I'm back from the coastal survey office. They map shore, forest and power lines from fields with no runway. They want an unmanned fixed-wing survey aircraft that takes off and lands vertically. With their leasing partner, that means 40 a year.

**Sensors**
- Up to 25 kg, with M6 holes on a 50 mm grid.
- They look straight down and need a clear view at least 100 mm across.
- They draw 22 V at up to 10 A.

**Flight**
- 500 km with a 5 kg camera, or 150 km with the full 25 kg.
- Survey speed about 30 m/s, at heights up to 3,000 m.
- Five minutes of hover per flight in all.
- 2 g at full load, both in gusts and in a firm landing.

**Size and handling**
- Span 6 m, fixed by their hangar bay.
- 76 kg without sensor and fuel, so that four people can lift it.
- Nothing longer than 2.7 m when packed in their trailer.
- Whatever comes off the wing for the road must go back on without tools.
- It stands on rough grass, so blades stay 80 mm clear of the ground when fully loaded.

**Surroundings and safety**
- -10 to +40 °C, and it must get home through a shower.
- Any high-power electric drive runs at 88.8 V nominal, to suit their chargers and safety training.
- One switch on the outside must stop every propeller without help from the autopilot.

**Cost**
Works cost should stay near €40,000 without the sensor. They repair in a plain workshop with hand tools, so damaged parts should unbolt.

Our shop and its suppliers cover plastics moulding and forming, machining, casting, sheet metal, timber, printing and welding. Laminating is subcontracted, and drives, electronics and hardware are bought in.

The designer's answer:

**What the flight asks for**

I expect about 87 kg dry. With 25 kg of sensor and 7 litres of fuel that makes 117 kg, or 1,148 N. At 30 m/s a wing of 3.1 m² then works at a lift coefficient of 0.67. At a lift-to-drag ratio of 10 and a propeller efficiency of 0.65, cruise takes 1,148 / 10 × 30 / 0.65 = 5.3 kW.

**Petrol for distance, batteries for lift**

An all-electric aircraft is simpler, but 500 km takes 4.6 hours, or about 24 kWh. A 1.15 kg pack holds 178 Wh, so the batteries alone would weigh about 155 kg. Tilting the lift rotors forward for cruise would not change that. So a 222 cc petrol engine drives a pusher propeller, and four electric rotors only lift.

Each rotor carries about 287 N on a 1,016 mm propeller. Ideal power is 3.45 kW; with realistic losses it is about 5.5 kW, or 62 A at 88.8 V. Four 8 Ah packs in series per motor last over seven minutes. That makes sixteen packs, and a seventeenth feeds the avionics.

**Two booms, because of the pusher**

A tractor engine would leave room for a central tail boom, but its exhaust would foul the camera window. A pusher cuts through a central boom. Two booms 1,770 mm apart pass outside its 813 mm disc, and they carry the lift rotors and the tail as well. The lift discs stay at least 190 mm outside the fuselage.

Each rotor leans 5° outward. At 1,097 mm from the middle, that gives the thrust a yaw lever of 96 mm, on top of about 52 mm from propeller torque. Rotation directions are chosen so that the two add.

**A wing that fits the trailer**

Two half wings would each be 3 m long. I part the wing just outside the booms instead. An outer panel with its projecting joiner is 2,430 mm long.

At 2 g a panel lifts about 750 N, centred 0.93 m out: 700 N m. The 39.8 × 33 mm carbon joiner has a section modulus of 3,260 mm³, so it sees 214 MPa. Two 20 mm aluminium rods hold the panel's angle. A sprung bolt snaps into a notched tongue, and a knob on top releases it.

**Skins that cover, tubes that carry**

Laminated carbon shells would be lightest. There are 17 large skins and shells per aircraft, and at some €500 each for subcontracted lay-up they would take a fifth of the cost aim. I accept more mass instead.

- Wing and tail skins are 0.5 mm ASA, formed over simple tools and bonded to PMI foam, plywood ribs and spruce noses.
- Fuselage, hatch, cowl, booms and fins are rotomoulded PA6. Tools for closed hollow shapes are affordable at 40 a year. Walls are 1.5 mm, and 1.8 mm on the fuselage.
- Ribs, frames and floors are laser-cut birch plywood, varnished.
- Small fairings and fittings are sintered PA12; the hollow ones have ways out for the powder.

Nylon moves with water and heat, so a boom shell carries no thrust. A 50 × 46 mm carbon tube does. At a peak thrust of 405 N it sees 123 MPa at the end of its inner spigot, 1,057 mm behind the motor. Each motor sits on an aluminium seat, screwed to yokes bonded round the tube.

The shells are conditioned before machining, then fixed at one place and left free to slide elsewhere. Over 30 K the front shell moves about 3 mm at the controller's cover, which has 5.5 mm of room. About 1 % more water in the nylon uses up the rest, and a damp coast can bring more, so the shell's clearances have to be enlarged here, round the motor seat, and at the front wing rod and front boom bolt.

**Payload, fuel and legs**

The sensor stands on a plywood tray with 6.6 mm holes on the 50 mm grid, on four rubber dampers over a 120 mm belly port. Batteries sit ahead of it and the 28 litre tank behind, under the wing. A foam gasket, squeezed from 4 to 2.7 mm, seals the hatch.

Two sprung bows replace wheels and struts. In a 2 g landing the worst foot takes about 630 N at up to 333 mm from the belly's bearing edge: 210 N m. On 76 × 8 mm that is 259 MPa, about half the yield of 7075-T6. The legs thin to 5 mm as the moment falls.

**Engine bay**

The engine hangs on four rubber mounts from a 12 mm plywood firewall. The cowl's cheeks form two air inlets, and baffles with silicone edges lead the air through the fins while the engine moves.

**Moving the surfaces**

The elevators are the hardest to move. At 30 m/s and full throw, with a hinge coefficient of 0.3, each needs about 2.5 N m. The servo holds 2.4 N m, and the linkage raises that to 3.4. The same servo drives ailerons, rudders and throttle. Each surface servo comes out with its flush cover.

Ailerons and elevators are hollow ASA profiles, and their end caps have 3 mm holes so that they breathe in a climb.

**Motor margins**

At 65 rpm/V a motor gives 0.147 N m per amp: 14.7 N m rated at 100 A and 23.5 peak at 160 A. Average hover at 117 kg asks 14.9. With 25 kg and 7 litres aboard, the centre of mass lies about 65 mm ahead of the rotors' middle, and a front motor needs about 15.8.

**Leads and the stop switch**

Each lift motor has its own string, fuse, contactor and controller. Leads run inside wing and booms, and keyed blind-mate plugs part them at the field joints. The outside switch drops the four contactors, the starter and the ignition by wire. It also drops the servo supply, so it is for use on the ground. On the fuselage's side a hand would reach it only by leaning in between the lift propellers. So it stands on top of the left wing tip, about 1.5 m outside their discs, where it adds no span. It comes off with its plate by two screws. Each of its four wires has two pins in the panel's plug, as a single lost contact would stop everything in flight.

**Putting it together**

Lower cores, ribs and spars go into the lower skins before the upper ones, with their own cores, close them. The fuselage is fitted out through the hatch opening and the wing saddle, and then the centre wing is bolted on. Booms and tail go up under it on four M6 bolts. The outer panels latch on and the lift propellers come last. A motor leaves with its seat by eight side screws, and a landing bow by four bolts.

**Check against the note**

- Sensor grid, supply: met; 50 mm, 22 V 10 A. Sensor mass: 25 kg is allowed for, but tray and dampers have yet to be worked out for its 490 N at 2 g. View: met, 120 mm.
- Range: to be tested. At 0.5 kg of fuel per kWh I estimate 16 litres for 500 km and 5 for 150 km.
- Speed: to be tested. Height: vents provided, to be tested.
- Hover: about seven minutes calculated until the front motors' packs are empty at 68 A, 5.6 with a fifth held back; to be tested at full load.
- 2 g: the bows pass by calculation, at 259 MPa against a yield of about 500. The joiner's 214 MPa proves nothing until the tube's supplier states its bending strength. The fuselage sides may ripple at an estimated 2.2 g when damp, so this is to be tested.
- Span: met as drawn, 6,000 mm, nothing to spare; the tips still need a tolerance that only runs downward.
- Dry mass: missed. About 83 kg plus 4 kg of cables, against 76. Laminating the nine rotomoulded shells can't save 11 kg, as they weigh only about 10 in all. May the 17 packs, 19.6 kg, come out before the lift, which leaves about 67 kg?
- Packed length: met, about 2,525 mm over the centre section with its front propellers parked along the booms, but only with the rear booms and tail also taken off at the boom splits, by eight screws. Wing panels without tools: met. Rear booms and tail: missed, as their screws need a key. Wing screws would fit the same threads, but nothing would lock them in flight. Quarter-turn fasteners with wing heads do lock, but their sockets need room behind the splice plate, where the boom's tube comes as near as 2.5 mm. Plate and sockets have to be worked out together, and their hold has to be tested.
- Blade clearance: 140 mm unloaded, an estimated 95 loaded, to be tested.
- Temperature: clearances cover 30 K, but not with the nylon's water on top; to be tested once enlarged. Shower: the avionics lid has no seal yet and must get one; then to be tested.
- Voltage: met, 88.8 V. Stop switch: met; it works by wire, and a hand reaches it at the wing tip, clear of the propellers.
- Repair with hand tools: partly met. Motors, cowl, legs, booms, wing panels and servos come off; skins and fins are bonded. The fins miss the need: to be screwed on, they want tongues on their roots that take screws through the fins' 1.5 mm sides, and these have to be worked out for side gusts. Until then a broken fin is changed with its rear boom. A torn skin is changed with its whole panel, centre wing or tailplane.
- Cost: not costed; parts and labour must be priced before release. Formed skins, rotomoulded shells and laser-cut plywood serve it.

Weak spots: full sensor and full tank cannot fly together. Heavy hover runs the motors slightly above their continuous rating; either their maker confirms 15.8 N m for five minutes at +40 °C, or larger ones go in. The boom moulds' shrinkage must be confirmed on the first conditioned shell, which should measure 1,004 mm from shoulder to motor axis. A landing with a strong sideways load brings the bows much nearer to yield; that sum is still to be done, and may call for thicker bows.

The model below still has screws at the boom splits and bonded fins. I won't release it until the boom fasteners, the fins, the mass and the other open points above are settled.

design.py (build123d, millimetres) builds the pieces and their assembly, and ends with product, the parts list, where each made piece names the folder of its shop programs. Its other words: bodies: what moves as one, the first standing still; joins: how the copies of a body hold; joints: a tree, each at 0 in the pose drawn; stops: copies that meet at the end of a range; loops: pins that close a linkage; springs: their two ends; cables: drawn only; order: each copy with the way it comes from, and how far; show: about six seconds of the product at work; carries: the load of its use; yearly: how many are made in a year; spec: the ratings, loads, sizes and flows of such a product; drives: what moves each axis; tools: tool points with their payload; balances: it walks, flies, swims or balances. Part 1 of 5:

FILE: design.py
"""Twin-boom VTOL survey aircraft of 6 m span, with its power system fitted.

x runs along the span to the right, y forward from the wing's leading edge, z up from the floor.
"""

import functools
import math

from build123d import *


# ---------------------------------------------------------------- materials
SKIN = 0.5
CENTRE_CORE, PANEL_CORE, TAIL_CORE = 10, 8, 6  # on these the wing's skin buckles at 0.5 % of strain, and 1 g asks 0.08 %
SHELL, POD_WALL = 1.5, 1.8
RUDDER_WALL, VENTRAL_WALL, LID_T = 1, 1.2, 1
PLY = 3
FRAME_PLY, HEAVY_PLY = 6, 12
TAPPED_T = 4  # aluminium plate that takes M3 screws
INSERT_HOLE = 4.1  # M3 screws hold in plywood by knurled brass inserts, set in epoxy
BOND, SKIN_GAP = 0.1, 0.17  # glue line; between the edges of an upper and a lower skin
IN_SHELL = SHELL + 1.5 * BOND  # from a shell's outside to what is bedded on its wall
SHELL_ROOM = 1.2  # left on the other sides, for the scatter of a moulding's inside
SLEEVE_D, SLEEVE_WALL, SLEEVE_HOLE = 10, 1.5, 10.2  # an M6 bolt that passes plastic or wood is tightened on an aluminium sleeve
SEAM = 0.5  # gap between covers and panels
EDGE_R, SMALL_EDGE_R, BLEND_R = 5, 3, 3  # round the outside edges and into the inside corners of a moulding
TRIM = 10  # a moulding is this much longer at an end that is cut open
ROUND = 0.55  # fullness of a round nose
QUARTER = [1, math.sqrt(0.5), 1]  # weights of a quarter ellipse
FOIL_ARCS = 8

# ---------------------------------------------------------------- wing
WING_Z = 640
CHORD = 590
JOINT_X = 920
PANEL_X0, PANEL_X1 = JOINT_X + SEAM, 2880
TIP_CHORD, TIP_NOSE = 420, -35
UNDER_SLOPE = 0.052
# Control points (fraction of the chord, height) of a section close to NACA 4415, flat underneath
WING_UPPER = [(0, 0), (0, 0.055), (0.14, 0.113), (0.35, 0.113), (0.58, 0.113), (0.8, 0.062), (1, 0)]
WING_LOWER = [(0, 0), (0, 0.032), *[(s, UNDER_SLOPE * (1 - s)) for s in (0.07, 0.17, 1)]]
# Drooped tip: distance from the panel's end, leading edge, chord, droop
TIP_ROWS = [(0, TIP_NOSE, TIP_CHORD, 0), (25, -48, 411, 1), (50, -84, 385, 5), (75, -168, 320, 13), (100, -335, 181, 25), (121, -506, 40, 38)]
TIP_L = 120
TIP_WALL, TIP_SOLID = 1.2, 100  # its hollow ends so far from the panel
# The stop switch on the left tip: from the panel's end; its plate, and the plate's screws
TIP_SWITCH, SWITCH_PLATE, SWITCH_SCREWS = (12, -212, 48), (18, 40, 2), [(0, -14.5), (0, 14.5)]
SWITCH_PAD_T, SWITCH_LEAD_Z = 9, 14
NOTCH_Y = -100  # the leading edge is cut back to here for the fuselage and the booms
POD_NOTCH_X = 160
CUTOUT_X = POD_NOTCH_X - SEAM
SPAR_Y, SPAR_Z = -148, 17
# Carbon tubes, outside and bore. The centre spar carries the booms' pitching moment of 300 N m with under 1 degree of twist
CENTRE_SPAR, PANEL_SPAR, TIP_SPAR, JOINER_SOCKET = (70, 65), (46, 40), (39.8, 37), (44, 40)
JOINER, JOINER_REACH, SPAR_LAP, BUSH_T = (39.8, 33), 350, 100, 12
NOSE_STRIP, CORE_NOSE = 6, 24  # spruce backs the seam at the leading edge, and the cores begin behind it
RIB_TAB, TAB_Z, TAB_PLAY = 12, 12, 0.3  # a rib's tab stands in a slot of the rear web
ROD_D, ROD_WALL = 20, 1.5
FRONT_ROD, REAR_ROD = (-52, 11), (-400, 15)
ROD_X, ROD_END_X = 830, 1110
WIRE_WAY, WIRE_WINDOW = (-290, 16), (70, 26)  # the ribs' cable window
WING_PLUG_AT, WING_PLUG = (-356, 20), (26, 14, 18)  # wide, high, long
BOOM_X, BOOM_HALF = 885, 35
BOOM_NOTCH_X = BOOM_X - BOOM_HALF - SEAM
CENTRE_BAY = (BOOM_NOTCH_X - POD_NOTCH_X - PLY) / 3
CENTRE_RIB_X = [POD_NOTCH_X + PLY / 2 + k * CENTRE_BAY for k in range(4)]
END_RIB_X = [BOOM_X + end * (BOOM_HALF - FRAME_PLY / 2) for end in (-1, 1)]
PANEL_RIB_X = (PANEL_X0 + FRAME_PLY / 2, 1100, 1330, 1560, 1790, 2020, 2256, 2355, 2620, PANEL_X1 - PLY / 2 - BOND)  # two flank the servo
PANEL_SPAR_END = PANEL_RIB_X[5] + 10
TRAILING_PITCH, PANEL_WIRE, SERVO_WIRE_Y = 124, (-275, 20), -212
BAY_X, BAY_FRONT, BAY_REAR = 137, -170, -446  # avionics hatch
BAY_SCREW_X, BAY_SCREW_Y = 60, -438
LID_RIB_X, LID_RIB_H, LID_TOE, BATTEN_W, LEDGE_TENON = 128, 12, 10, 24, 12
LEDGE_MORTISE = 9  # as high as the laser needs; the lid pulls the tenon against its top, and epoxy fills the rest
BAY_HALF = BAY_X - FRAME_PLY / 2 - BOND  # between its ribs
BAY_RIB_X, BAY_RIB_WINDOW = BAY_HALF + BOND + HEAVY_PLY / 2, (-293, 16, 56, 20, 9)
WING_BLOCK = (15, 44, 25)
WING_BOLT_X, WING_BOLT_Y = BAY_HALF - WING_BLOCK[0] / 2, (-212, -405)
BOOM_BOLT_Y = (-200, -445)
WING_WIRE_HOLES = [(x, -305) for x in (-95, 95)]
WIRE_HOLE_D = 40
BOOM_WIRE_Y, PLUG_FLANGE, PLUG_PEG = -320, (54, 2), (3, 24)  # flange: across, thick; peg: across, from the middle
PITOT_FOOT, PITOT_SCREWS = (46, 22, 3), [(-16, 0), (16, 0)]
PROBE_OFFSET, PROBE_Y = PLY / 2 + BOND + PITOT_FOOT[0] / 2, -210  # a probe's plate butts on a rib
PITOT, ANTENNA = (CENTRE_RIB_X[2] - PROBE_OFFSET, PROBE_Y), (-CENTRE_RIB_X[1] - PROBE_OFFSET, PROBE_Y)
HARD_POINT, HARD_POINT_HOLES = (2 * (BOOM_HALF - FRAME_PLY - BOND), 32, 20), [(-17, 0), (17, 0)]
HARD_POINT_TAP, DOWEL_L = 18, 3  # the bolt's sleeve dowels the boom into it
TRAY_MID_Y = -300
BOARD, BOARD_Y, BOARD_POSTS = (130, 84, 1.6), -74, [(x, y) for x in (-60, 60) for y in (-37, 37)]
BOARD_LIFT = 6
# The board's sockets
SERVO_SOCKETS = {name: (14 * (k - 3), 13)
                 for k, name in enumerate(("left aileron", "left rudder", "left elevator", "throttle", "right elevator", "right rudder",
                                           "right aileron"))}
CONTROLLER_SOCKETS = {"front left": (-36, 35), "rear left": (-25, 35), "rear right": (25, 35), "front right": (36, 35)}
SOCKETS = {**SERVO_SOCKETS, **CONTROLLER_SOCKETS, "signals": (0, 35), "supply": (0, -13), "autopilot": (-22, -35), "switch": (-9, -35),
           "left ignition": (39, -35), "right ignition": (48, -35)}
TONGUE_W, TONGUE_T, TONGUE_RAMP, LATCH_T, LATCH_PLAY = 24, 4, 25, 3, 0.4
LATCH_PINS, LATCH_SPRING = [(19, 8), (28, -2)], (6, 0.6, 16, 24)  # outside, wire, fitted, free

# ---------------------------------------------------------------- control surfaces
KNUCKLE_R = 2
LEAF_W, LEAF_L, LEAF_T, LEAF_OUT = 30, 22, 1.2, 1.1  # a hinge's leaf is bonded flat under a skin; its top is so far from the pin
LEAF_SLOT, SLOT_SAW_D, SLOT_REACH = 1.5, 40, 6
AILERON_CHORD, AILERON_LENGTH, AILERON_MID_X = 115, 1070, 2333
AILERON_THROW, TAIL_THROW = 20, 25
BEVEL_SPARE = 3  # degrees that the hinge gap opens beyond the throw
PROFILE_WALL = 1.0
SURFACE_GAP = 2
CAP_T = 2
CAP = CAP_T + BOND
CAP_VENT_D, CAP_VENT_Y = 3, -20  # each cell of a profile breathes through its caps
HORN_Y, HORN_T, HORN_FOOT, HORN_DEPTH = -34, 3, 20, 8
HORN_BLOCK_W = 20
HORN_PIN = (20, -17)  # from the middle of the horn's foot
ARM_R, LINK_LENGTH, EYE_W = 28, 105, 5
SERVO_HOLD, SERVO_STALL, SERVO_SPEED = 2.4, 4.7, 400  # N m, N m, degrees a second
SERVO_Z = 10.2  # shaft above the cover
SERVO_HOLES = [(y, z) for y in (-14, 34) for z in (-5, 5)]  # standard servo, 48 x 10
SERVO_FLANGE_X = -16
COVER_SIZE, COVER_MID, COVER_T = (74, 72), (-21, 10), 1.6
COVER_RIB = (51, 3.5, 8)
COVER_SCREWS = [(x, y) for x in (-53, 11) for y in (-20, 40)]
RAIL_SIZE, RAIL_OFFSET = (18, 70), 3
RECEIVER_AT, RECEIVER_PAD = (-860, 170), (12, 6)  # on the panel's underside, from the aileron's middle

# ---------------------------------------------------------------- tail
TAIL_Z, TAIL_NOSE, TAIL_CHORD, TAIL_X = 602, -1750, 540, 838
TAIL_SLOPE = 0.1
TAIL_FOIL = [(0, 0), (0, 0.045), *[(s, TAIL_SLOPE * (1 - s)) for s in (0.22, 0.48, 1)]]
ELEVATOR_CHORD = 135
ELEVATOR_LENGTH = TAIL_X - 2 * CAP - 3
TAIL_SPAR_Y, TAIL_SPAR_D, TAIL_SPAR_X = -1900, 25, 905
TAIL_PIN_Y, TAIL_PIN_D = -1804, 12
TAIL_PIN_END, TAIL_SCREW_X, TAIL_SCREW_HOLE_D = 27, 30, 10.5  # from the boom's middle
TAIL_RIB_X, TAIL_END_X = (120, 351, 444, 750), TAIL_X - FRAME_PLY / 2  # two flank the servo
TAIL_WIRE_Y = -1965
FIN_CANT, FIN_ROOT_Z = 14, 612
FIN_HINGE_Y, FIN_HINGE_SWEEP = -2186, 29  # at the fin's root
FIN_HALF, FIN_SLOPE, FIN_FLAT = 9, 0.085, 0.55  # at the hinge; rise toward the nose; flat share of the chord
# Fin: height along the fin, leading edge, extra thickness of the root's blend
FIN_ROOT_ROWS = [(-30, -1722, 3), (14, -1752, 3), (42, -1795, 0)]
FIN_ROWS = [FIN_ROOT_ROWS[-1], (400, -2240, 0), (420, -2280, -2), (431, -2335, -5)]
FIN_ROOT_WALL, FIN_ROOT_RIB_Y, FIN_WIRE_Y, LEAD_HOLE_D = 1.5, (-1860, -1935, -2030), -2000, 16
FIN_PEG_Y, FIN_PEG, VENTRAL_PEG_Y, VENTRAL_PEG = (-1900, -2120), (10, 12), (-2000, -2150), (6, 5)  # across, long
RUDDER_ROOT, RUDDER_TIP = ((19, 0), (8, -2328)), ((431, 0), (438, -2515))  # (height, y) at the hinge and the trailing edge
RUDDER_HORN_AT = 170  # along the hinge
BLUNT = 1.6  # half the ventral fin's trailing edge
VENTRAL_VENT_D, VENTRAL_VENT_Y = 3, -2385  # it breathes and drains through its tip
# Ventral fin: height, leading edge, trailing edge, half thickness
VENTRAL_ROWS = [(600, -1850, -2316, 20), (525, -1865, -2334, 22), (490, -1945, -2350, 15), (362, -2250, -2416, 8), (340, -2310, -2428, 6),
                (332, -2365, -2432, 4.5)]

# ---------------------------------------------------------------- booms
# A boom's carbon tube carries the motor. Its shell is fast at one place, and slides on the formers' foam tape as it warms or cools.
# The shells' sizes hold for conditioned nylon (ISO 1110): each takes up its water before it is routed and drilled from its seat's cone.
SHELL_SLIDE, ROD_SLIDE = 5.5, 2  # a shell is free each way at the controller's cover, and at the front wing rod
BOOM_LOW, BOOM_TOP, BOOM_R = 506, 622, 26
BOOM_SPLIT = -520
FRONT_ROTOR_Y, REAR_ROTOR_Y, ROTOR_TILT = 907, -1287, 5
SEAT_Z, SEAT_D, SEAT_T = 637, 120, 5
SEAT_CONE, SEAT_CONE_H, SEAT_SKIRT, SEAT_GAP, SEAT_PLAY = 20, 95, 29, 70, 3.5
SEAT_SCREW_Y, SEAT_SCREW_ROWS, SEAT_HEAD_D = 18, [(10, 44), (23, 40)], 8  # depth under the plate, and the head's seat from the middle
MOTOR_YOKE_T, MOTOR_YOKE_EAR, MOTOR_YOKE_RING, MOTOR_YOKE_WAIST = 10, 12, 57, 45
SEAT_LUG = 14  # of a seat's cheeks there is left one lug for each ear
SEAT_WINDOW = (46, 18, 16)  # from the middle, across, along
MOTOR_PCD, PROP_PCD = 50, 31
# Hull rows: y, half width, bottom, top, upper corner (across, high), lower corner (across, high)
BOOM_ROW = (BOOM_HALF, BOOM_LOW, BOOM_TOP, *[BOOM_R] * 4)


def boom_row(y, top, corner):
    return (y, BOOM_HALF, BOOM_LOW, top, corner, corner, BOOM_R, BOOM_R)


FRONT_BOOM_ROWS = [boom_row(BOOM_SPLIT - TRIM, 698, 5), boom_row(-112, 698, 5), boom_row(-50, 686, 5), boom_row(10, 659, 8), boom_row(70, 632, 17),
                   (150, *BOOM_ROW), (895, *BOOM_ROW), (972, 1.5, 573, 577, 1, 1, 1, 1)]
REAR_BOOM_ROWS = [(-2322, 4.5, 575, 609, 3.5, 4, 3.5, 12), (-2180, 21, 535, 621, 14, 16, 18, 30), (-1950, *BOOM_ROW), (-720, *BOOM_ROW),
                  boom_row(-640, 631, 16), boom_row(-575, 646, 5), boom_row(BOOM_SPLIT + TRIM, 646, 5)]
TUBE_Z, TUBE_D, TUBE_BORE = 568, 50, 46
FRONT_TUBE_END, REAR_TUBE_END, TUBE_GAP = 932, -1870, 10  # the rear tube comes and goes on the spigot with its shell's length
SPIGOT, SPIGOT_Y = (45.8, 42), (-720, -150)  # it doubles the tube at both bolts
FRONT_FORMER_Y, REAR_FORMER_Y = (180, 420, 620, 825), (-740, -1000, -1205)
SPLICE_SCREWS = [(y, z) for y in (-610, -660) for z in (541, 587)]
SPLICE_T, SPLICE_Y, SPLICE_Z = 6, (-675, -455), (533, 595)
ESC_SIZE, ESC_OPENING, ESC_PILLAR = (44, 150, 22), (48, 182), (9, 8)  # pillar: across, and under the screw's head
ESC_SINK = (36, 140, 19)  # its fins stand out under the boom, in the rotor's wash
SPLIT_PLUG, BOOM_PLUG_L, BOOM_SOCKET = (54, 22, 20), 26, (32, 40, 42)
SPLIT_PLUG_FOOT, PLUG_BRIDGE_Z = TUBE_D / 2 + 3, (SPLICE_Z[1] + 2, 630)
TAIL_PLUG_L, TAIL_SOCKET_L, TAIL_PLUG_FLAT = 16, 10, 6
FORMER_TOP, FORMER_WAY, HANGER_T = 610, (40, 20, 525), 16  # cable way: across, high, middle
HANGER_WAY, HANGER_FOOT = (19, 600), 536  # a cable way on each side of the bolt

# ---------------------------------------------------------------- fuselage
POD_HALF, BELLY_Z, POD_REAR, NOSE_Y = 187.5, 300, -610, 1015
POD_LOW = (80, 80)
POD_ROWS = [(POD_REAR - TRIM, 167, BELLY_Z, 680, 55, 200, *POD_LOW), (-430, POD_HALF, BELLY_Z, 697, 42, 130, *POD_LOW),
            (-90, POD_HALF, BELLY_Z, 697, 42, 130, *POD_LOW),
            (10, POD_HALF, BELLY_Z, 699, 110, 133, *POD_LOW), (110, POD_HALF, BELLY_Z, 704, 176, 138, *POD_LOW),
            (255, POD_HALF, BELLY_Z, 710, 181, 146, *POD_LOW),
            (440, POD_HALF, BELLY_Z, 714, 182, 182, *POD_LOW),
            (740, 171, BELLY_Z, 692, 166, 200, *POD_LOW), (NOSE_Y, 1.5, 468, 472, 1, 1, 1, 1)]
HATCH_CORNER, HATCH_FALL, HATCH_RAKE = (163, 570), 5.5, 27  # rear corner of the seam; fall toward the nose; lean of the rear edge
SEAM_R = 15  # at the seam's rear corner
GASKET_T, GASKET_W, GASKET_GAP = 4, 6, 2.7  # soft EPDM foam, squeezed by a third
# Across, and along the seam from its corner
GASKET_LINE = [(95, -116), (152, -67), (170, -20), (170, 400), (150, 610), (107, 741), (47, 808)]
BAY_OPENING = [(95, 112), (150, 133), (168, 172), (168, 560), (148, 770), (105, 900), (45, 965)]
HATCH_OPENING = [(140, 190), (140, 580), (120, 770), (70, 880)]
SADDLE_WINDOW = (250, 140, -305)  # across, along, middle
HATCH_LATCH = (33, -16)  # along and under the seam, from its corner
LATCH_PLATE, LATCH_SCREW_PITCH, HATCH_BOLT_X, HATCH_BOLT_TRAVEL = (100, 22, 1.5), 78, 157, 12
FLOOR_Z, FLOOR_HALF, FLOOR_REAR = 330, 148, -596
TANK_FRAME_Y, BAY_FRAME_Y, NOSE_FRAME_Y, BATTERY_BEAM_Y = (-385, -240), (-60, 165, 330), 730, 557
FRAME_RIM, FRAME_LAP, FRAME_TOP = 15, 100, 525
YOKE_T, YOKE_BAR, YOKE_LEG, YOKE_TAP = 12, 33, 190, (6, 16, 12)
TANK_SIZE, TANK_Y, TANK_WALL, TANK_R = (284, 474, 228), -334, 2, 25  # 28 litres
TANK_STRAP_Y, STRAP_W, STRAP_T = (-280, -480), 20, 1
CHOCK_X, CHOCK_T, CHOCK_H, CHOCK_TENON = 100, 12, 45, (-12, 12)
TANK_NECK = (44, 18, 62)  # across, long, above the tank's middle
PACK, PACK_R = (64, 50, 165), 4  # 6S 8 Ah, standing
PACK_PITCH, CRADLE_T, CRADLE_RISE, FENCE_T = (68, 56), 12, 130, 12  # foam between the packs gives 2 mm a side as they swell
STRING_X = [(k - 1.5) * PACK_PITCH[0] for k in range(4)]
SPARE_PACK_Y, *PACK_Y = [473 + k * PACK_PITCH[1] for k in range(5)]
ISOLATOR_X, ISOLATOR_Y, CONTACTOR_Y, GENERATOR_UNIT_Y, REGULATOR_Y = (-120, -76, 76, 120), 448, 370, 402, 352
TRAY_SIZE, TRAY_Y, DAMPER_H = (270, 360), 135, 20
CAMERA_Y, CAMERA_PORT_D, CAMERA_WINDOW = 75, 120, (144, 3)
DAMPERS = [(x, y) for x in (-115, 115) for y in (-150, 150)]

# ---------------------------------------------------------------- landing gear
GEAR_Y = (232, -560)
BOW_T, BOW_FLAT, BOW_R, BOW_ANGLE = 8, 150, 212, 82
FOOT_R, FOOT_X = 6.5 * BOW_T, 440  # the tightest ankle that 7075-T6 takes without cracking
BOW_W, KNEE_W, FOOT_W = 76, 68, 50  # under the belly, beside the fuselage, and at the foot
BOW_SEAT, KNEE_TAPER = POD_HALF - POD_LOW[0], 45  # the belly's flat ends here; so many degrees down the knee the leg begins to narrow
LEG_T = 5  # the bow thins toward the ankle as its moment falls
GEAR_BOLTS = [(x, y) for x in (-45, 45) for y in (-20, 20)]  # well inside the belly's corners, over which the bow levers
GEAR_PLATE, GEAR_BEAM_HALF, GEAR_BEAM_Y = (170, 76, 6), 160, 32  # a beam on each side of the bolts

# ---------------------------------------------------------------- engine and cowl
CRANK_Z, COWL_REAR, COWL_RING_D, COWL_HOLE_D = 547, -968, 130, 96
COWL_FRONT, COWL_PLAY = POD_REAR - SEAM, 0.3
COWL_ROW = (168, BELLY_Z, 643, 26, 80, *POD_LOW)
COWL_ROWS = [(-926, 118, 440, 606, 106, 70, 66, 55), (-885, 146, 380, 619, 122, 74, 72, 72), (-800, 160, 328, 634, 100, 78, 72, 85),
             (-640, *COWL_ROW), (COWL_FRONT + TRIM, *COWL_ROW)]
CHEEK_ROWS = [(-918, 163, 490, 582, 40, 32, 85, 52), (-865, 183, 478, 608, 46, 50, 70, 74), (-770, 194, 470, 627, 44, 52, 52, 98),
              (COWL_FRONT + TRIM - 1, 194, 480, 634, 30, 46, 30, 100)]  # the cheeks stand out as two inlets of 3400 mm2
OUTLET_Y = -932
OUTLET = [(74, 24), (126, 24), (152, 6), (147, -20), (121, -39), (70, -48), (83, -10)]  # about the crank
OUTLET_RIM = 7
EXHAUST_X, CHIN_HALF, CHIN_Y = 62, 100, (-825, -700)  # the cowl is open underneath for the exhaust and the cooling air
FIREWALL_T = 12
FIREWALL_Y = POD_REAR - FIREWALL_T
ENGINE_BOLTS = [(x, z) for x in (-48, 48) for z in (-54, 54)]
STANDOFF_D, STANDOFF_L, SHIELD_T, MOUNT_L, MOUNT_STUD = 16, 50, 1, 20, 15
ENGINE_Y = FIREWALL_Y - STANDOFF_L - SHIELD_T - MOUNT_L
CYLINDER_Y = (54, 134)  # behind the engine's mounting face
# The baffles keep off the cowl as the engine rolls and sags on its rubber mounts, and soft strips close the gap
BAFFLE_AT, BAFFLE_T, BAFFLE_ROOT, SEAL_T = 176, 1, (88, 140), 1.5
BAFFLE_FLOOR = [(154, 90), (154, -12), (138, -12), (88, 40)]  # across, and behind the mounting face
BAFFLE_WALL = [(157, -20), (164, 5), (156, 29), (135, 44), (90, 46), (44, 57), (44, -42), (88, -42)]  # about the crank
FLOOR_SEAL = [(152, 172), (128, 172), (142, 90), (142, -12), (170, -12), (170, 90)]
WALL_SEAL = [(152, -46), (170, -22), (174, 5), (165, 35), (140, 51), (90, 53), (44, 64),
             (44, 45), (90, 37), (130, 37), (146, 22), (152, 5), (130, -46)]
FLOOR_RIVETS = [(148, -4), (148, 40), (148, 84), (142, 124), (136, 163)]
WALL_RIVETS = [(143, -31), (158, 5), (141, 33), (90, 41), (51, 50)]
RIVET_D, RIVET_HOLE, SEAL_SQUEEZE = 3, 3.2, 0.3
HUB_Y, SPINNER_D, SPINNER_L, PUSHER_PCD = -974, 120, 135, 40
THROTTLE_X, THROTTLE_Y, THROTTLE_THROW, CARB_HALF = 26, -652, 37.5, 14
LIFT_PROP, PUSHER_PROP = (1016, 406), (813, 305)  # diameter, pitch
MOTOR_D, MOTOR_H, LIFT_HUB_T, PUSHER_HUB_T = 147, 76, 16, 28  # the motor with its adapter, which keeps the blades 50 off the fins
MOTOR_KV, MOTOR_AMPS, MOTOR_RPM = 65, (100, 160), 4000  # amps: rated and peak


# ================================================================ shapes that several pieces share
def tan(degrees):
    return math.tan(math.radians(degrees))


def sin(degrees):
    return math.sin(math.radians(degrees))


def cos(degrees):
    return math.cos(math.radians(degrees))


def block(x, y, z):
    """A box from three (from, to) ranges."""
    return Solid.make_box(*(abs(b - a) for a, b in (x, y, z)), Plane((min(x), min(y), min(z))))


def rod(start, way, d, length):
    return Solid.make_cylinder(d / 2, length, Plane(Vector(start), z_dir=Vector(way)))


def bezier(points, t):
    while len(points) > 1:
        points = [[u + (v - u) * t for u, v in zip(a, b)] for a, b in zip(points, points[1:])]
    return points[0]


def bezier_at(points, first):
    """The point of a curve whose first coordinate is the given one."""
    low, high = (0, 1) if points[0][0] < points[-1][0] else (1, 0)
    for _ in range(40):
        middle = (low + high) / 2
        low, high = (middle, high) if bezier(points, middle)[0] < first else (low, middle)
    return bezier(points, low)


def runs(points):
    """Control points in runs of four (a cubic), with a straight at the end if two are left."""
    return [points[k:k + 4] for k in range(0, len(points) - 1, 3)]


def curve(points, arcs=0):
    """Edges through control points; with arcs, each cubic is drawn as so many circular arcs."""
    def cubic(run):
        return [Edge.make_three_point_arc(*(bezier(run, (k + part) / arcs) for part in (0, 0.5, 1))) for k in range(arcs)] or [Edge.make_bezier(*run)]

    return [edge for run in runs(points) for edge in (cubic(run) if len(run) > 2 else [Edge.make_line(*run)])]


def grown(points, by):
    """Half a section (y, height), from its nose aft, moved outward."""
    normals = [Vector(b[1] - a[1], a[0] - b[0]).normalized() for a, b in zip(points, points[1:])]
    moves = [normals[0], *((m + n) / (1 + m.dot(n)) for m, n in zip(normals, normals[1:])), Vector(0, 1 / normals[-1].Y)]
    return [(y + by * move.X, z + by * move.Y) for (y, z), move in zip(points, moves)]


def half_foil(shape, nose, chord, grow=SKIN):
    """Half an aerofoil. grow 0 is the inside of its skin, SKIN the outside."""
    points = grown([(nose - SKIN - s * (chord - SKIN), t * (chord - SKIN)) for s, t in shape], grow)
    return points if grow >= 0 else [*points[:-1], (nose - chord - grow / UNDER_SLOPE, 0)]


def foil_height(points, y):
    return next(bezier_at(run, y)[1] for run in runs(points) if y >= run[-1][0] - 1e-6)


def closed(one, other, arcs=0):
    """A wire from two lists of control points that both start at the nose."""
    ends = [Edge.make_line(one[k], other[k]) for k in (0, -1) if (Vector(one[k]) - Vector(other[k])).length > 1e-6]
    return Wire(curve(one, arcs) + curve(other, arcs) + ends)


def foil(upper, lower, nose, chord, grow, place=lambda y, z: (y, z), arcs=FOIL_ARCS):
    return closed(*[[place(y, side * z) for y, z in half_foil(shape, nose, chord, grow)] for shape, side in ((upper, 1), (lower, -1))], arcs)


def skin_section(shape, side, x, nose, chord, arcs=FOIL_ARCS, wall=SKIN):
    return closed(*[[(x, y, side * z) for y, z in half_foil(shape, nose, chord, grow)] for grow in (wall, 0)], arcs)


def panel_at(x):
    """Leading edge and chord of the outer panel."""
    share = (x - PANEL_X0) / (PANEL_X1 - PANEL_X0)
    return TIP_NOSE * share, CHORD + (TIP_CHORD - CHORD) * share


def core_band(shape, side, nose, chord, depth, place=lambda y, z: (y, z), arcs=FOIL_ARCS, play=0.0):
    """A layer under a skin, from its nose to its trailing edge."""
    inside = half_foil(shape, nose, chord, 0)
    return closed(*[[place(y, side * z) for y, z in grown(inside, grow)] for grow in (2 * play - BOND, -BOND - depth - play)], arcs)


def core_section(shape, side, nose, chord, depth, front, rear, play=0.0):
    """A core between two y; with play, the notch that a rib has for it."""
    ends = rear - 10 * play, front + 10 * play
    return (Face(core_band(shape, side, nose, chord, depth, play=play)) & patch(ends, (-200, 200), 1)).faces()[0]


def hull_spans(rows, wall=0.0, dome=False):
    """Four control rows for each span of a smooth body that never overshoots its rows. dome: the last row is the tip of a round nose."""
    def slopes(rows):
        rates = [[(v - u) / (b[0] - a[0]) for u, v in zip(a, b)] for a, b in zip(rows, rows[1:])]
        if dome:
            rates[-1] = [1, *(rate / 3 for rate in rates[-1][1:])]
        return [rates[0], *([2 * p * q / (p + q) if p * q > 0 else 0 for p, q in zip(a, b)] for a, b in zip(rates, rates[1:])), rates[-1]]

    inner = [[row[0], *(row[k] + way * wall * math.hypot(1, slope[k]) for k, way in ((1, -1), (2, 1), (3, -1))), *(r - wall for r in row[4:])]
             for row, slope in zip(rows, slopes(rows))]
    along = lambda row, slope, step: [v + s * step for v, s in zip(row, slope)]
    inner[0] = along(inner[0], slopes(rows)[0], wall)
    inner[-1] = [rows[-1][0] - wall, *rows[-1][1:]] if dome else along(inner[-1], slopes(rows)[-1], -wall)
    ends = list(zip(inner, slopes(rows)))
    spans = [[a, along(a, p, (b[0] - a[0]) / 3), along(b, q, (a[0] - b[0]) / 3), b] for (a, p), (b, q) in zip(ends, ends[1:])]
    if dome:
        (a, p), (tip, _) = ends[-2:]
        spans[-1][1:3] = [along(a, p, ROUND * (tip[0] - a[0])), [tip[0], *(t + ROUND * (v - t) for t, v in zip(tip[1:], a[1:]))]]
    return spans


def hull_edges(row):
    """Points (x, z) of a section's four corners (start, tip, end of a quarter ellipse) and four flats."""
    _, half, low, top, top_x, top_z, low_x, low_z = row
    under = [(half - low_x, low), (half, low), (half, low + low_z)]
    over = [(half, top - top_z), (half, top), (half - top_x, top)]
    corners = [under, over, *([(-x, z) for x, z in corner[::-1]] for corner in (over, under))]
    return [edge for k in range(4) for edge in (corners[k], [corners[k][-1], corners[(k + 1) % 4][0]])]


def hull_edge(points):
    a, *tip, b = map(Vector, points)
    if not tip:
        return Edge.make_line(a, b)
    if abs((tip[0] - a).length - (tip[0] - b).length) < 1e-9:
        return Edge.make_tangent_arc(a, tip[0] - a, b)
    return Edge.make_bezier(a, *tip, b, weights=QUARTER)


def hull_outline(row, place=lambda x, z: (x, z)):
    return Wire([hull_edge([place(*p) for p in points]) for points in hull_edges(row)])


def hull_row(rows, y, wall, dome=False):
    return next(bezier_at(span, y) for span in hull_spans(rows, wall, dome) if y <= span[-1][0])


def hull_face(net):
    """One flat or corner between two rows: drawn straight along if it keeps its place and size."""
    if all(abs(p[k] - q[k]) < 1e-9 for line in net for p, q in zip(line, net[0]) for k in (0, 2)):
        return Face.extrude(hull_edge(net[0]), (0, net[-1][0][1] - net[0][0][1], 0))
    return Face.make_bezier_surface(net, [QUARTER] * 4 if len(net[0]) > 2 else None)


def hull(rows, wall=0.0, dome=False):
    """The lofted body through rows along y; with a wall, the room inside it."""
    spans = hull_spans(rows, wall, dome)
    faces = [hull_face([[(x, row[0], z) for x, z in hull_edges(row)[k]] for row in span]) for span in spans for k in range(8)]
    caps = [Face(hull_outline(row, lambda x, z: (x, row[0], z))) for row in (spans[0][0], spans[-1][-1])]
    return Solid(Shell(faces + caps)).fix()


def both_sides(points):
    return [*points, *((-x, y) for x, y in points[::-1])]


def rounded_outline(points, radius):
    with BuildSketch() as sketch:
        Polygon(*points, align=None)
        fillet(sketch.vertices(), radius)
    return sketch.sketch.face()


def patch(x, y, radius):
    """A rounded rectangle from two (from, to) ranges."""
    with BuildSketch() as sketch:
        with Locations((sum(x) / 2, sum(y) / 2)):
            RectangleRounded(abs(x[1] - x[0]), abs(y[1] - y[0]), radius)
    return sketch.sketch.face()


def prism(face, low, high, plane=Plane.XY):
    return Solid.extrude(plane.offset(low) * face, plane.z_dir * (high - low))


def cropped(body, corners, radii, wall, edge_r):
    """What lies within a side view (y, z) with rounded corners. Powder gathers in a rounded edge, so the wall is thicker there."""
    with BuildPart() as part:
        add(body)
        with BuildSketch(Plane.YZ) as view:
            Polygon(*corners, align=None)
            for corner, radius in radii.items():
                fillet(view.vertices().sort_by_distance(corners[corner])[0], radius)
            if wall:
                offset(amount=-wall)
        extrude(amount=2 * POD_HALF, both=True, mode=Mode.INTERSECT)
        fillet(part.edges(Select.NEW), edge_r - wall / 2)
    return part.solid()


def blended(body, other, wall, radius=BLEND_R):
    with BuildPart() as part:
        add(body)
        add(other)
        fillet(part.edges(Select.NEW), radius + wall)
    return part.solid()


def mirrored(part):
    with BuildPart() as other:
        add(part.mirror(Plane.YZ))
    return other.part


# ================================================================ datum frames
def frame(origin, x_dir=(1, 0, 0), z_dir=(0, 0, 1)):
    return Plane(Vector(origin), Vector(x_dir), Vector(z_dir)).location


def point(place, *at):
    return (place * Pos(*at)).position if at else place.position


def direction(place, *way):
    return point(place, *way) - point(place)


UP, DOWN = (0, 0, 1), (0, 0, -1)
UNDER_ANGLE = math.degrees(math.atan(UNDER_SLOPE))
WING = Pos(0, 0, WING_Z)
TAIL = Pos(0, 0, TAIL_Z)
BOOM = Pos(BOOM_X, 0, 0)
RIB = frame((0, 0, 0), (0, 1, 0), (1, 0, 0))  # a rib is drawn in (y, z)
CROSS = frame((0, 0, 0), (1, 0, 0), (0, -1, 0))  # a frame or web is drawn in (x, z)
HATCH_SEAM = Pos(0, *HATCH_CORNER) * Rot(-HATCH_FALL, 0, 0)
HATCH_BACK = Pos(0, *HATCH_CORNER) * Rot(HATCH_RAKE - 90, 0, 0)
FIN = Pos(0, 0, FIN_ROOT_Z) * Rot(0, FIN_CANT, 0)
ENGINE = frame((0, ENGINE_Y, CRANK_Z), (1, 0, 0), (0, -1, 0))


def underside(x, y, inward=0.0):
    """A frame on the centre wing's flat underside, z into the wing."""
    return Pos(x, y, WING_Z - UNDER_SLOPE * (y + CHORD)) * Rot(-UNDER_ANGLE, 0, 0) * Pos(0, 0, inward - SKIN)


def saddle(y):
    """A point (y, z) of the plane on which the centre wing lies."""
    return y, WING_Z - UNDER_SLOPE * (y + CHORD) - SKIN / cos(UNDER_ANGLE)


def seat_frame(y):
    """The top of a motor seat on the right boom, tilted outward."""
    return Pos(0, y, SEAT_Z) * Rot(0, ROTOR_TILT, 0)


def seat_screw_frames():
    """Under the heads of a seat's eight side screws, z outward."""
    return [frame((side * x, end * SEAT_SCREW_Y, -SEAT_T - depth), (0, 1, 0), (side, 0, 0))
            for side in (1, -1) for end in (1, -1) for depth, x in SEAT_SCREW_ROWS]


def cover_window(place, plane, wall, handed=1, play=0.5):
    """The opening for a flush cover, as a cutter along the plane's normal sees it."""
    local = plane.location.inverse() * place * Pos(handed * COVER_MID[0], COVER_MID[1], -wall / 2)
    corners = [point(local, u * (COVER_SIZE[0] / 2 + play), v * (COVER_SIZE[1] / 2 + play), 0) for u, v in ((1, 1), (-1, 1), (-1, -1), (1, -1))]
    corners = [(p.X, p.Y) for p in corners]
    return rounded_outline(corners if direction(local, 0, 0, 1).Z > 0 else corners[::-1], 3)


def angle_of(slope):
    return math.degrees(math.atan(slope))


class Surface:
    """A control surface in the frame of its hinge: x along the hinge, y forward, z toward the skin that carries the hinge.
    The servo lies in the opposite skin, which is depth under the hinge and falls by slope toward the nose.
    hinges: for each its x, and the angle at which the skin rises over its fixed leaf. The other leaf falls with the surface's own skin."""

    def __init__(self, hinge, depth, slope, wall, throw, hinges, chord, crown=0.0):
        self.hinge, self.depth, self.slope, self.wall, self.throw, self.hinges = hinge, depth, slope, wall, throw, hinges
        self.chord, self.crown, self.bevel = chord, crown, throw + BEVEL_SPARE
        self.fall = angle_of((LEAF_OUT + BOND - PROFILE_WALL + depth) / chord - slope) - angle_of(4 * crown * (chord - LEAF_L) / chord ** 2)
        self.horn = Pos(0, HORN_Y, -depth - slope * HORN_Y)
        self.pin = point(self.horn, 0, *HORN_PIN)
        self.face = Pos(0, 0, -depth) * Rot(-angle_of(slope), 0, 0) * Pos(0, 0, wall)
        pin = point(self.face.inverse(), *self.pin)
        self.servo = self.face * Pos(0, pin.Y + math.sqrt(LINK_LENGTH ** 2 - (pin.Z + ARM_R - SERVO_Z) ** 2), 0)
        self.arm = self.servo * Pos(0, 0, SERVO_Z)
        self.ratio = -self.pin.Z / ARM_R


PANEL_TRAIL = math.degrees(math.atan2(CHORD + TIP_NOSE - TIP_CHORD, PANEL_X1 - PANEL_X0))  # forward sweep of the trailing edge
AILERON_NOSE, AILERON_WING_CHORD = panel_at(AILERON_MID_X)
AILERON_Y = AILERON_NOSE - AILERON_WING_CHORD + AILERON_CHORD / cos(PANEL_TRAIL)
AILERON_PLAN = Pos(AILERON_MID_X, AILERON_Y, WING_Z) * Rot(0, 0, PANEL_TRAIL)
AILERON_HINGE_X = (-480, -160, 160, 480)


def over_aileron(x, y=0):
    """Height of the upper skin's inside, near the aileron's hinge."""
    at = point(AILERON_PLAN, x, y, 0)
    return foil_height(half_foil(WING_UPPER, *panel_at(at.X), 0), at.Y)


# The hinge line follows the upper skin, which falls toward the tip
AILERON_RISE = over_aileron(0) - LEAF_OUT - 1.5 * BOND
AILERON_DIP = angle_of((over_aileron(AILERON_HINGE_X[0]) - over_aileron(AILERON_HINGE_X[-1])) / (AILERON_HINGE_X[-1] - AILERON_HINGE_X[0]))
AILERON_SLOPE = UNDER_SLOPE / cos(PANEL_TRAIL)
AILERON = Surface(AILERON_PLAN * Pos(0, 0, AILERON_RISE) * Rot(0, AILERON_DIP, 0),
                  AILERON_RISE + AILERON_SLOPE * AILERON_CHORD + SKIN * math.hypot(1, AILERON_SLOPE) - BOND / 2, AILERON_SLOPE, SKIN, AILERON_THROW,
                  [(x, angle_of((over_aileron(x, LEAF_L) - over_aileron(x)) / LEAF_L)) for x in AILERON_HINGE_X], AILERON_CHORD, 1.1)
RECEIVER = AILERON_PLAN * Pos(0, 0, AILERON_RISE) * AILERON.face * Pos(*RECEIVER_AT)  # 500 from the nearest lift lead, for its compass
ELEVATOR_Y = TAIL_NOSE - TAIL_CHORD + ELEVATOR_CHORD
ELEVATOR_HALF = TAIL_SLOPE * ELEVATOR_CHORD + SKIN * math.hypot(1, TAIL_SLOPE)
ELEVATOR_RISE = ELEVATOR_HALF - SKIN - BOND - LEAF_OUT
ELEVATOR = Surface(Pos(ELEVATOR_LENGTH / 2 + CAP + 1, ELEVATOR_Y, TAIL_Z + ELEVATOR_RISE), ELEVATOR_HALF + ELEVATOR_RISE, TAIL_SLOPE,
                   SKIN, TAIL_THROW, [(x, angle_of(TAIL_SLOPE)) for x in (-360, -90, 90, 360)], ELEVATOR_CHORD, 0.3)
# The rudder's x runs down its hinge, so that its servo's cover lies under the slot
RUDDER_SLOPE = FIN_SLOPE / cos(FIN_HINGE_SWEEP)
RUDDER_OUT = FIN_HALF - RUDDER_SLOPE * KNUCKLE_R - (SHELL + BOND + LEAF_OUT) * math.hypot(1, RUDDER_SLOPE)
RUDDER = Surface(BOOM * FIN * frame((RUDDER_OUT, FIN_HINGE_Y - KNUCKLE_R / cos(FIN_HINGE_SWEEP), 0), (0, sin(FIN_HINGE_SWEEP), -cos(FIN_HINGE_SWEEP)),
                                    (1, 0, 0)) * Pos(-RUDDER_HORN_AT, 0, 0),
                 FIN_HALF + RUDDER_OUT - RUDDER_SLOPE * KNUCKLE_R, RUDDER_SLOPE, SHELL, TAIL_THROW,
                 [(x, angle_of(RUDDER_SLOPE)) for x in (-255, -80, 95)], FIN_HINGE_Y - RUDDER_ROOT[1][1] - 50)


def leaf_slot(way, sweep=0):
    """The saw's cut for a hinge's leaf, in the leaf's frame: forward (way 1) or aft. On a swept hinge the leaf slides in askew."""
    slide = LEAF_L * tan(sweep)
    with BuildSketch() as sketch:
        with Locations((-slide / 2, way * (SLOT_REACH - SLOT_SAW_D / 2))):
            SlotCenterToCenter(LEAF_W - 15 + slide, SLOT_SAW_D)
    return Pos(0, 0, LEAF_OUT + BOND / 2 - LEAF_SLOT) * sketch.sketch.face()


def sawn(slots):
    return [Solid.extrude(face, face.normal_at() * LEAF_SLOT) for face in slots]


# ================================================================ fuselage
@functools.cache
def pod_body(wall=0.0):
    """Fuselage and hatch together."""
    return hull(POD_ROWS, wall, dome=True)

def hatch_seam(lift, back):
    """Side view of the hatch's rear edge and seam, from the top to the nose."""
    corner = Vector(HATCH_CORNER)
    up, ahead = Vector(-sin(HATCH_RAKE), cos(HATCH_RAKE)), Vector(cos(HATCH_FALL), -sin(HATCH_FALL))
    corner += (up * lift + ahead * back) / cos(HATCH_RAKE + HATCH_FALL)
    return [tuple(at)[:2] for at in (corner + up * 250, corner, corner + ahead * 950)]


@functools.cache
def fuselage_body(wall=0.0):
    """Its shoulder stands in the notch of the wing's leading edge."""
    top, corner, nose = hatch_seam(0, 0)
    shoulder = NOTCH_Y + BLEND_R
    view = [saddle(shoulder), saddle(POD_REAR), (POD_REAR, 0), (nose[0], 0), nose, corner, top, (shoulder, top[1])]
    return cropped(pod_body(wall), view, {0: BLEND_R, 1: 2 * EDGE_R, 5: SEAM_R}, wall, EDGE_R)


def wing_cutout():
    """Where the wing's nose runs into the shoulder, in (y, z)."""
    with BuildSketch() as sketch:
        add(Face(foil(WING_UPPER, WING_LOWER, 0, CHORD, SKIN + SEAM, lambda y, z: (y, WING_Z + z))))
        split(bisect_by=Plane.YZ.offset(NOTCH_Y - 14))
        fillet(sketch.vertices().group_by(Axis.X)[0], 9)
    return sketch.sketch.face()


def bay_opening():
    return rounded_outline(both_sides(BAY_OPENING), 30)


def saddle_window():
    with BuildSketch() as sketch:
        with Locations((0, SADDLE_WINDOW[2])):
            RectangleRounded(*SADDLE_WINDOW[:2], 20)
    return sketch.sketch.face()


def hatch_latch_frame(side):
    """On the fuselage's side under the seam: x outward on the right, y along the seam."""
    return HATCH_SEAM * Pos(side * POD_HALF, *HATCH_LATCH)


def drilled(holes):
    """Holes as (start, way, diameter, depth)."""
    return [rod(Vector(at) - Vector(way) * 2, way, d, depth + 2) for at, way, d, depth in holes]


def hole(place, d, depth):
    """A hole down the z axis of a frame."""
    return (point(place), direction(place, 0, 0, -1), d, depth)


FIREWALL_PORTS = FUEL_PORT, STARTER_PORT, WIRE_PORT = [(x, 612) for x in (-90, 20, 90)]
VENT, PORT_D, VENT_D = (-60, -78), 16, 10
# The frames dam spilt fuel off the batteries, and each bay under the tank is drained and aired
DRAIN_Y, DRAIN_D = (-500, -370, -225, -85), 8
FILLER_AT = (-POD_HALF, -20, 420)
FUSELAGE_HOLES = [*(hole(underside(side * WING_BOLT_X, y), SLEEVE_HOLE, 6) for side in (1, -1) for y in WING_BOLT_Y),
                  *(((x, gear + y, BELLY_Z), (0, 0, 1), 6.6, 5) for gear in GEAR_Y for x, y in GEAR_BOLTS),
                  *(((x, POD_REAR, CRANK_Z + z), (0, 1, 0), SLEEVE_HOLE, 6) for x, z in ENGINE_BOLTS),
                  *(((x, POD_REAR, z), (0, 1, 0), PORT_D, 5) for x, z in FIREWALL_PORTS),
                  *(((0, y, BELLY_Z), (0, 0, 1), DRAIN_D, 6) for y in DRAIN_Y),
                  ((*VENT, BELLY_Z), (0, 0, 1), VENT_D, 5), (FILLER_AT, (1, 0, 0), 8.2, 5),
                  *((point(hatch_latch_frame(side), 0, y, 0), (-side, 0, 0), d, 5) for side in (1, -1)
                    for y, d in ((-LATCH_SCREW_PITCH / 2, 3.4), (LATCH_SCREW_PITCH / 2, 3.4), (0, 18)))]


def make_fuselage():
    with BuildPart() as part:
        add(fuselage_body())
        add(fuselage_body(POD_WALL), mode=Mode.SUBTRACT)
        add(prism(bay_opening(), 465, 760), mode=Mode.SUBTRACT)
        add(prism(saddle_window(), 600, 700), mode=Mode.SUBTRACT)
        add([prism(wing_cutout(), side * CUTOUT_X, side * 200, Plane.YZ) for side in (1, -1)], mode=Mode.SUBTRACT)
        add([rod((0, CAMERA_Y, BELLY_Z - 1), UP, CAMERA_PORT_D, 6), *drilled(FUSELAGE_HOLES)], mode=Mode.SUBTRACT)
    return part.part


def make_camera_window():
    return plate(Face(Wire.make_circle(CAMERA_WINDOW[0] / 2)), CAMERA_WINDOW[1])


@functools.cache
def hatch_body(wall=0.0):
    top, corner, nose = hatch_seam(GASKET_GAP, GASKET_GAP)
    return cropped(pod_body(wall), [top, corner, nose, (nose[0], top[1])], {1: SEAM_R - GASKET_GAP}, wall, EDGE_R)


def hatch_opening():
    return rounded_outline(both_sides(HATCH_OPENING), 30)


HATCH_HOOK = HATCH_SEAM * Pos(0, (BAY_OPENING[-1][1] - HATCH_CORNER[0]) / cos(HATCH_FALL), 0)  # at the front edge of the opening
STRIKER = HATCH_SEAM * Pos(HATCH_BOLT_X, HATCH_LATCH[0] + 30, GASKET_GAP)
STRIKER_SCREWS, HOOK_SCREWS = [(0, 15), (0, 27)], [(-12, -12), (12, -12)]
HATCH_SCREWS = [*(Pos(shift, 0, 0) * STRIKER * Pos(*at) for shift in (0, -2 * HATCH_BOLT_X) for at in STRIKER_SCREWS),
                *(HATCH_HOOK * Pos(*at, GASKET_GAP) for at in HOOK_SCREWS)]
HATCH_HOLES = [hole(place * Rot(180, 0, 0), 3.4, 4) for place in HATCH_SCREWS]


def make_hatch():
    with BuildPart() as part:
        add(hatch_body())
        add(hatch_body(SHELL), mode=Mode.SUBTRACT)
        add(prism(hatch_opening(), 400, 700) & HATCH_SEAM * block((-200, 200), (0, 900), (-5, 10)), mode=Mode.SUBTRACT)
        add(drilled(HATCH_HOLES), mode=Mode.SUBTRACT)
    return part.part


def cowl_openings(grow=0.0):
    """The two air outlets, in (x, z) about the crank."""
    with BuildSketch() as sketch:
        add(rounded_outline(OUTLET[::-1], 8))
        if grow:
            offset(amount=grow)
        mirror(about=Plane.YZ)
    return list(sketch.faces())


COWL_BACK = Plane(origin=(0, OUTLET_Y, CRANK_Z), x_dir=(1, 0, 0), z_dir=(0, -1, 0))


@functools.cache
def cowl_body(wall=0.0):
    ring = rod((0, COWL_REAR + wall, CRANK_Z), (0, 1, 0), COWL_RING_D - 2 * wall, 110)
    rims = [prism(face, -30, -wall, COWL_BACK) for face in cowl_openings(OUTLET_RIM - wall)]
    body = hull(COWL_ROWS, wall).fuse(hull(CHEEK_ROWS, wall))
    for boss in (*rims, ring):
        body = blended(body, boss, wall, 1)
    ends = body.faces().filter_by(Plane.XZ).filter_by_position(Axis.Y, COWL_REAR - 1, OUTLET_Y + wall + 1)
    return body.fillet(SMALL_EDGE_R - wall / 2, ends.edges())


COWL_SCREW_Y = POD_REAR - FIREWALL_T / 2
COWL_SCREWS = [*(frame((side * COWL_ROW[0], COWL_SCREW_Y, 430), (0, 1, 0), (side, 0, 0)) for side in (1, -1)),
               *(frame((x, COWL_SCREW_Y, BELLY_Z), z_dir=(0, 0, -1)) for x in (-70, 70)),
               *(frame((x, COWL_SCREW_Y, COWL_ROW[2])) for x in (-110, 110))]
COWL_HOLES = [hole(place, 3.4, 4) for place in COWL_SCREWS]


def chin_opening():
    return patch((-CHIN_HALF, CHIN_HALF), CHIN_Y, 20)


def make_cowl():
    with BuildPart() as part:
        add(cowl_body())
        add(cowl_body(SHELL), mode=Mode.SUBTRACT)
        add(block((-300, 300), (COWL_FRONT, 0), (0, 900)), mode=Mode.SUBTRACT)
        add([prism(face, -8, 5, COWL_BACK) for face in cowl_openings()], mode=Mode.SUBTRACT)
        add(rod((0, COWL_REAR - 5, CRANK_Z), (0, 1, 0), COWL_HOLE_D, 10), mode=Mode.SUBTRACT)
        add([prism(chin_opening(), 0, BELLY_Z + 80), *drilled(COWL_HOLES)], mode=Mode.SUBTRACT)
    return part.part


BOW_LEG = (BELLY_Z - (BOW_R + FOOT_R + 2 * BOW_T) * (1 - cos(BOW_ANGLE)) - BOW_T * cos(BOW_ANGLE)) / sin(BOW_ANGLE)
BOW_KNEE_X = BOW_FLAT + (BOW_R + BOW_T / 2) * sin(BOW_ANGLE)


def bow_relief():
    """In (x, z): what is milled off the inside of the right knee and leg. It runs out on the ankle."""
    centre, down = Vector(BOW_FLAT, -BOW_T - BOW_R), Vector(cos(BOW_ANGLE), -sin(BOW_ANGLE))
    root, middle, knee = [centre + Vector(sin(share * BOW_ANGLE), cos(share * BOW_ANGLE)) * (BOW_R + share * (BOW_T - LEG_T)) for share in (0, 0.5, 1)]
    ankle = knee + down * (BOW_LEG + FOOT_R / 2)
    with BuildSketch() as sketch:
        with BuildLine():
            ThreePointArc(root, middle, knee)
            Polyline(knee, ankle, (BOW_FLAT, ankle.Y), root)
        make_face()
    return sketch.sketch.face()


def make_gear_bow():
    """A landing at 2.4 g takes it to 0.6 of its yield."""
    with BuildPart() as part:
        with BuildSketch(Plane.XZ):
            with BuildLine():
                top = Line((0, -BOW_T / 2), (BOW_FLAT, -BOW_T / 2))
                knee = JernArc(top @ 1, top % 1, BOW_R + BOW_T / 2, -BOW_ANGLE)
                leg = PolarLine(knee @ 1, BOW_LEG, -BOW_ANGLE)
                ankle = JernArc(leg @ 1, leg % 1, FOOT_R + BOW_T / 2, BOW_ANGLE)
                Line(ankle @ 1, (FOOT_X, (ankle @ 1).Y))
                offset(amount=BOW_T / 2, kind=Kind.INTERSECTION)
            make_face()
            split(bisect_by=Plane.YZ)
            split(bisect_by=Plane.YZ.offset(FOOT_X), keep=Keep.BOTTOM)
            mirror(about=Plane.YZ)
        extrude(amount=BOW_W / 2, both=True)
        with BuildSketch():  # widest where it levers over the belly's corners
            edge = [(BOW_SEAT, BOW_W / 2), (POD_HALF, KNEE_W / 2), (FOOT_X + 1, KNEE_W / 2)]
            Polygon(*both_sides([*((x, -y) for x, y in edge), *edge[::-1]]), align=None)
        extrude(amount=BELLY_Z + 1, both=True, mode=Mode.INTERSECT)
        with BuildSketch(Plane.YZ):  # the legs narrow toward the feet
            knee_z, ankle_z = (knee @ (KNEE_TAPER / BOW_ANGLE)).Y, (leg @ 1).Y
            Polygon(*both_sides([(FOOT_W / 2, -BELLY_Z - 1), (FOOT_W / 2, ankle_z), (KNEE_W / 2, knee_z), (BOW_W, knee_z), (BOW_W, 1)]), align=None)
        extrude(amount=FOOT_X + 1, both=True, mode=Mode.INTERSECT)
        with BuildSketch(Plane.XZ):
            add(bow_relief())
            mirror(about=Plane.YZ)
        extrude(amount=BOW_W, both=True, mode=Mode.SUBTRACT)
        with Locations(*GEAR_BOLTS):
            Hole(3.3, BOW_T)
    return part.part


# ================================================================ booms and fins
def seat_cone(y, wall):
    """The swelling under a motor seat; it is moulded closed and cut open."""
    r = SEAT_D / 2 - wall / cos(SEAT_CONE)
    low, high = SEAT_CONE_H - wall, 4 - wall
    return seat_frame(y) * Solid.make_cone(r - low * tan(SEAT_CONE), r + high * tan(SEAT_CONE), low + high,
                                           Plane((0, 0, -SEAT_T - low), x_dir=(0, 1, 0)))


def seat_mouth(y):
    return seat_frame(y) * rod((0, 0, -SEAT_T), (0, 0, 1), SEAT_D + 10, 10)


def seat_holes(y):
    """The seat's screws pass the shell without holding it."""
    return [hole(seat_frame(y) * place * Pos(0, 0, 14), SEAT_HEAD_D + 1, 15) for place in seat_screw_frames()]


@functools.cache
def front_boom_body(wall=0.0):
    shoulder = NOTCH_Y + BLEND_R
    view = [saddle(shoulder), saddle(-CHORD), (-CHORD, 0), (1000, 0), (1000, 800), (shoulder, 800)]
    return blended(cropped(hull(FRONT_BOOM_ROWS, wall, dome=True), view, {0: BLEND_R}, wall, SMALL_EDGE_R), seat_cone(FRONT_ROTOR_Y, wall), wall)


def controller_opening(y, play=0.0, end_play=0.0):
    """The controller goes in and out through the boom's underside."""
    half, reach = ESC_OPENING[0] / 2 - play, ESC_OPENING[1] / 2 - end_play
    return patch((-half, half), (y - reach, y + reach), 3.5)


FRONT_ESC_Y, REAR_ESC_Y = sum(FRONT_FORMER_Y[2:]) / 2, sum(REAR_FORMER_Y[1:3]) / 2
FRONT_BOOM_HOLES = [*seat_holes(FRONT_ROTOR_Y),
                    *(((side * BOOM_HALF, FRONT_ROD[0], WING_Z + FRONT_ROD[1]), (-side, 0, 0), ROD_D + 2 * ROD_SLIDE, 4) for side in (1, -1)),
                    *(((0, y, BOOM_LOW), (0, 0, 1), 20, 10) for y in BOOM_BOLT_Y),
                    *((point(underside(0, y)), (0, 0, -1), SLEEVE_D + 2, 6) for y in BOOM_BOLT_Y),
                    hole(underside(0, BOOM_WIRE_Y), WIRE_HOLE_D, 5),
                    *(hole(underside(0, BOOM_WIRE_Y) * Pos(0, end * PLUG_PEG[1], 0), PLUG_PEG[0] + 0.2, 4) for end in (1, -1))]


def make_front_boom_right():
    with BuildPart() as part:
        add(front_boom_body())
        add(front_boom_body(SHELL), mode=Mode.SUBTRACT)
        add([seat_mouth(FRONT_ROTOR_Y), block((-100, 100), (-700, BOOM_SPLIT), (0, 900))], mode=Mode.SUBTRACT)
        add([prism(controller_opening(FRONT_ESC_Y), 0, TUBE_Z), *drilled(FRONT_BOOM_HOLES)], mode=Mode.SUBTRACT)
    return part.part


def make_front_boom_left():
    return mirrored(make_front_boom_right())


@functools.cache
def rear_boom_body(wall=0.0):
    view = [saddle(0), saddle(-2400), (-2400, 0), (0, 0)]
    return blended(cropped(hull(REAR_BOOM_ROWS, wall), view, {}, wall, SMALL_EDGE_R), seat_cone(REAR_ROTOR_Y, wall), wall)


def tail_holes(x, depth):
    """For the tailplane's pin, spar and servo lead."""
    return [((x, y, TAIL_Z), (1, 0, 0), d, depth)
            for y, d in ((TAIL_PIN_Y, TAIL_PIN_D + 0.5), (TAIL_SPAR_Y, TAIL_SPAR_D + 0.5), (TAIL_WIRE_Y, LEAD_HOLE_D))]


VENTRAL_PEGS = [(0, y, hull_row(REAR_BOOM_ROWS, y, 0)[2]) for y in VENTRAL_PEG_Y]
REAR_BOOM_HOLES = [*seat_holes(REAR_ROTOR_Y), *tail_holes(-BOOM_HALF, 14), *((at, UP, VENTRAL_PEG[0] + 0.4, 5) for at in VENTRAL_PEGS),
                   *(((-BOOM_HALF, y, z), (1, 0, 0), 6.6, 4) for y, z in SPLICE_SCREWS),
                   ((BOOM_HALF, TAIL_PIN_Y, TAIL_Z), (-1, 0, 0), TAIL_SCREW_HOLE_D, 8), ((0, FIN_WIRE_Y, BOOM_TOP), (0, 0, -1), LEAD_HOLE_D, 6)]


def make_rear_boom_right():
    with BuildPart() as part:
        add(rear_boom_body())
        add(rear_boom_body(SHELL), mode=Mode.SUBTRACT)
        add([seat_mouth(REAR_ROTOR_Y), block((-100, 100), (BOOM_SPLIT, 0), (0, 900))], mode=Mode.SUBTRACT)
        add([prism(controller_opening(REAR_ESC_Y), 0, TUBE_Z), *drilled(REAR_BOOM_HOLES)], mode=Mode.SUBTRACT)
    return part.part


def make_rear_boom_left():
    return mirrored(make_rear_boom_right())


def fin_body(wall=0.0, rows=FIN_ROWS):
    """The fixed fin, upright, and blunt at the rudder's hinge."""
    edge = [(nose, height) for height, nose, _ in rows]
    edge = grown([(edge[0][0] - 1, edge[0][1]), *edge, (edge[-1][0] - 1, edge[-1][1])], -wall)[1:-1]
    sections = []
    for (nose, height), (*_, extra) in zip(edge, rows):
        hinge = FIN_HINGE_Y - height * tan(FIN_HINGE_SWEEP)
        flat = lambda y: (y, FIN_HALF + FIN_SLOPE * (y - hinge) + extra - wall * math.hypot(1, RUDDER_SLOPE))
        blend = hinge + FIN_FLAT * (nose - hinge)
        half = [(nose, 0), (nose, 0.8 * flat(blend)[1]), flat((nose + blend) / 2), flat(blend), flat(hinge + wall / cos(FIN_HINGE_SWEEP))]
        sections.append(closed(*[[(side * t, y, height) for y, t in half] for side in (1, -1)]))
    return Solid.make_loft(sections, ruled=True)


# The fin is drawn lying on the flat of its outer side, which is square to x
FIN_LIE = Rot(0, -math.degrees(math.atan2(FIN_SLOPE * tan(FIN_HINGE_SWEEP), math.hypot(1, FIN_SLOPE))), math.degrees(math.atan(FIN_SLOPE)))
FIN_FLAT_X = point(FIN_LIE, FIN_HALF, FIN_HINGE_Y, 0).X
FIN_WIRE_HOLE = Pos(0, FIN_WIRE_Y, FIN_ROWS[0][0])
FIN_PEGS = [Pos(0, y, FIN_ROWS[0][0]) for y in FIN_PEG_Y]
FIN_HOLES = [hole(FIN_LIE * place * Rot(180, 0, 0), d, 6)
             for place, d in ((FIN_WIRE_HOLE, LEAD_HOLE_D), *((peg, FIN_PEG[0] + 0.4) for peg in FIN_PEGS))]
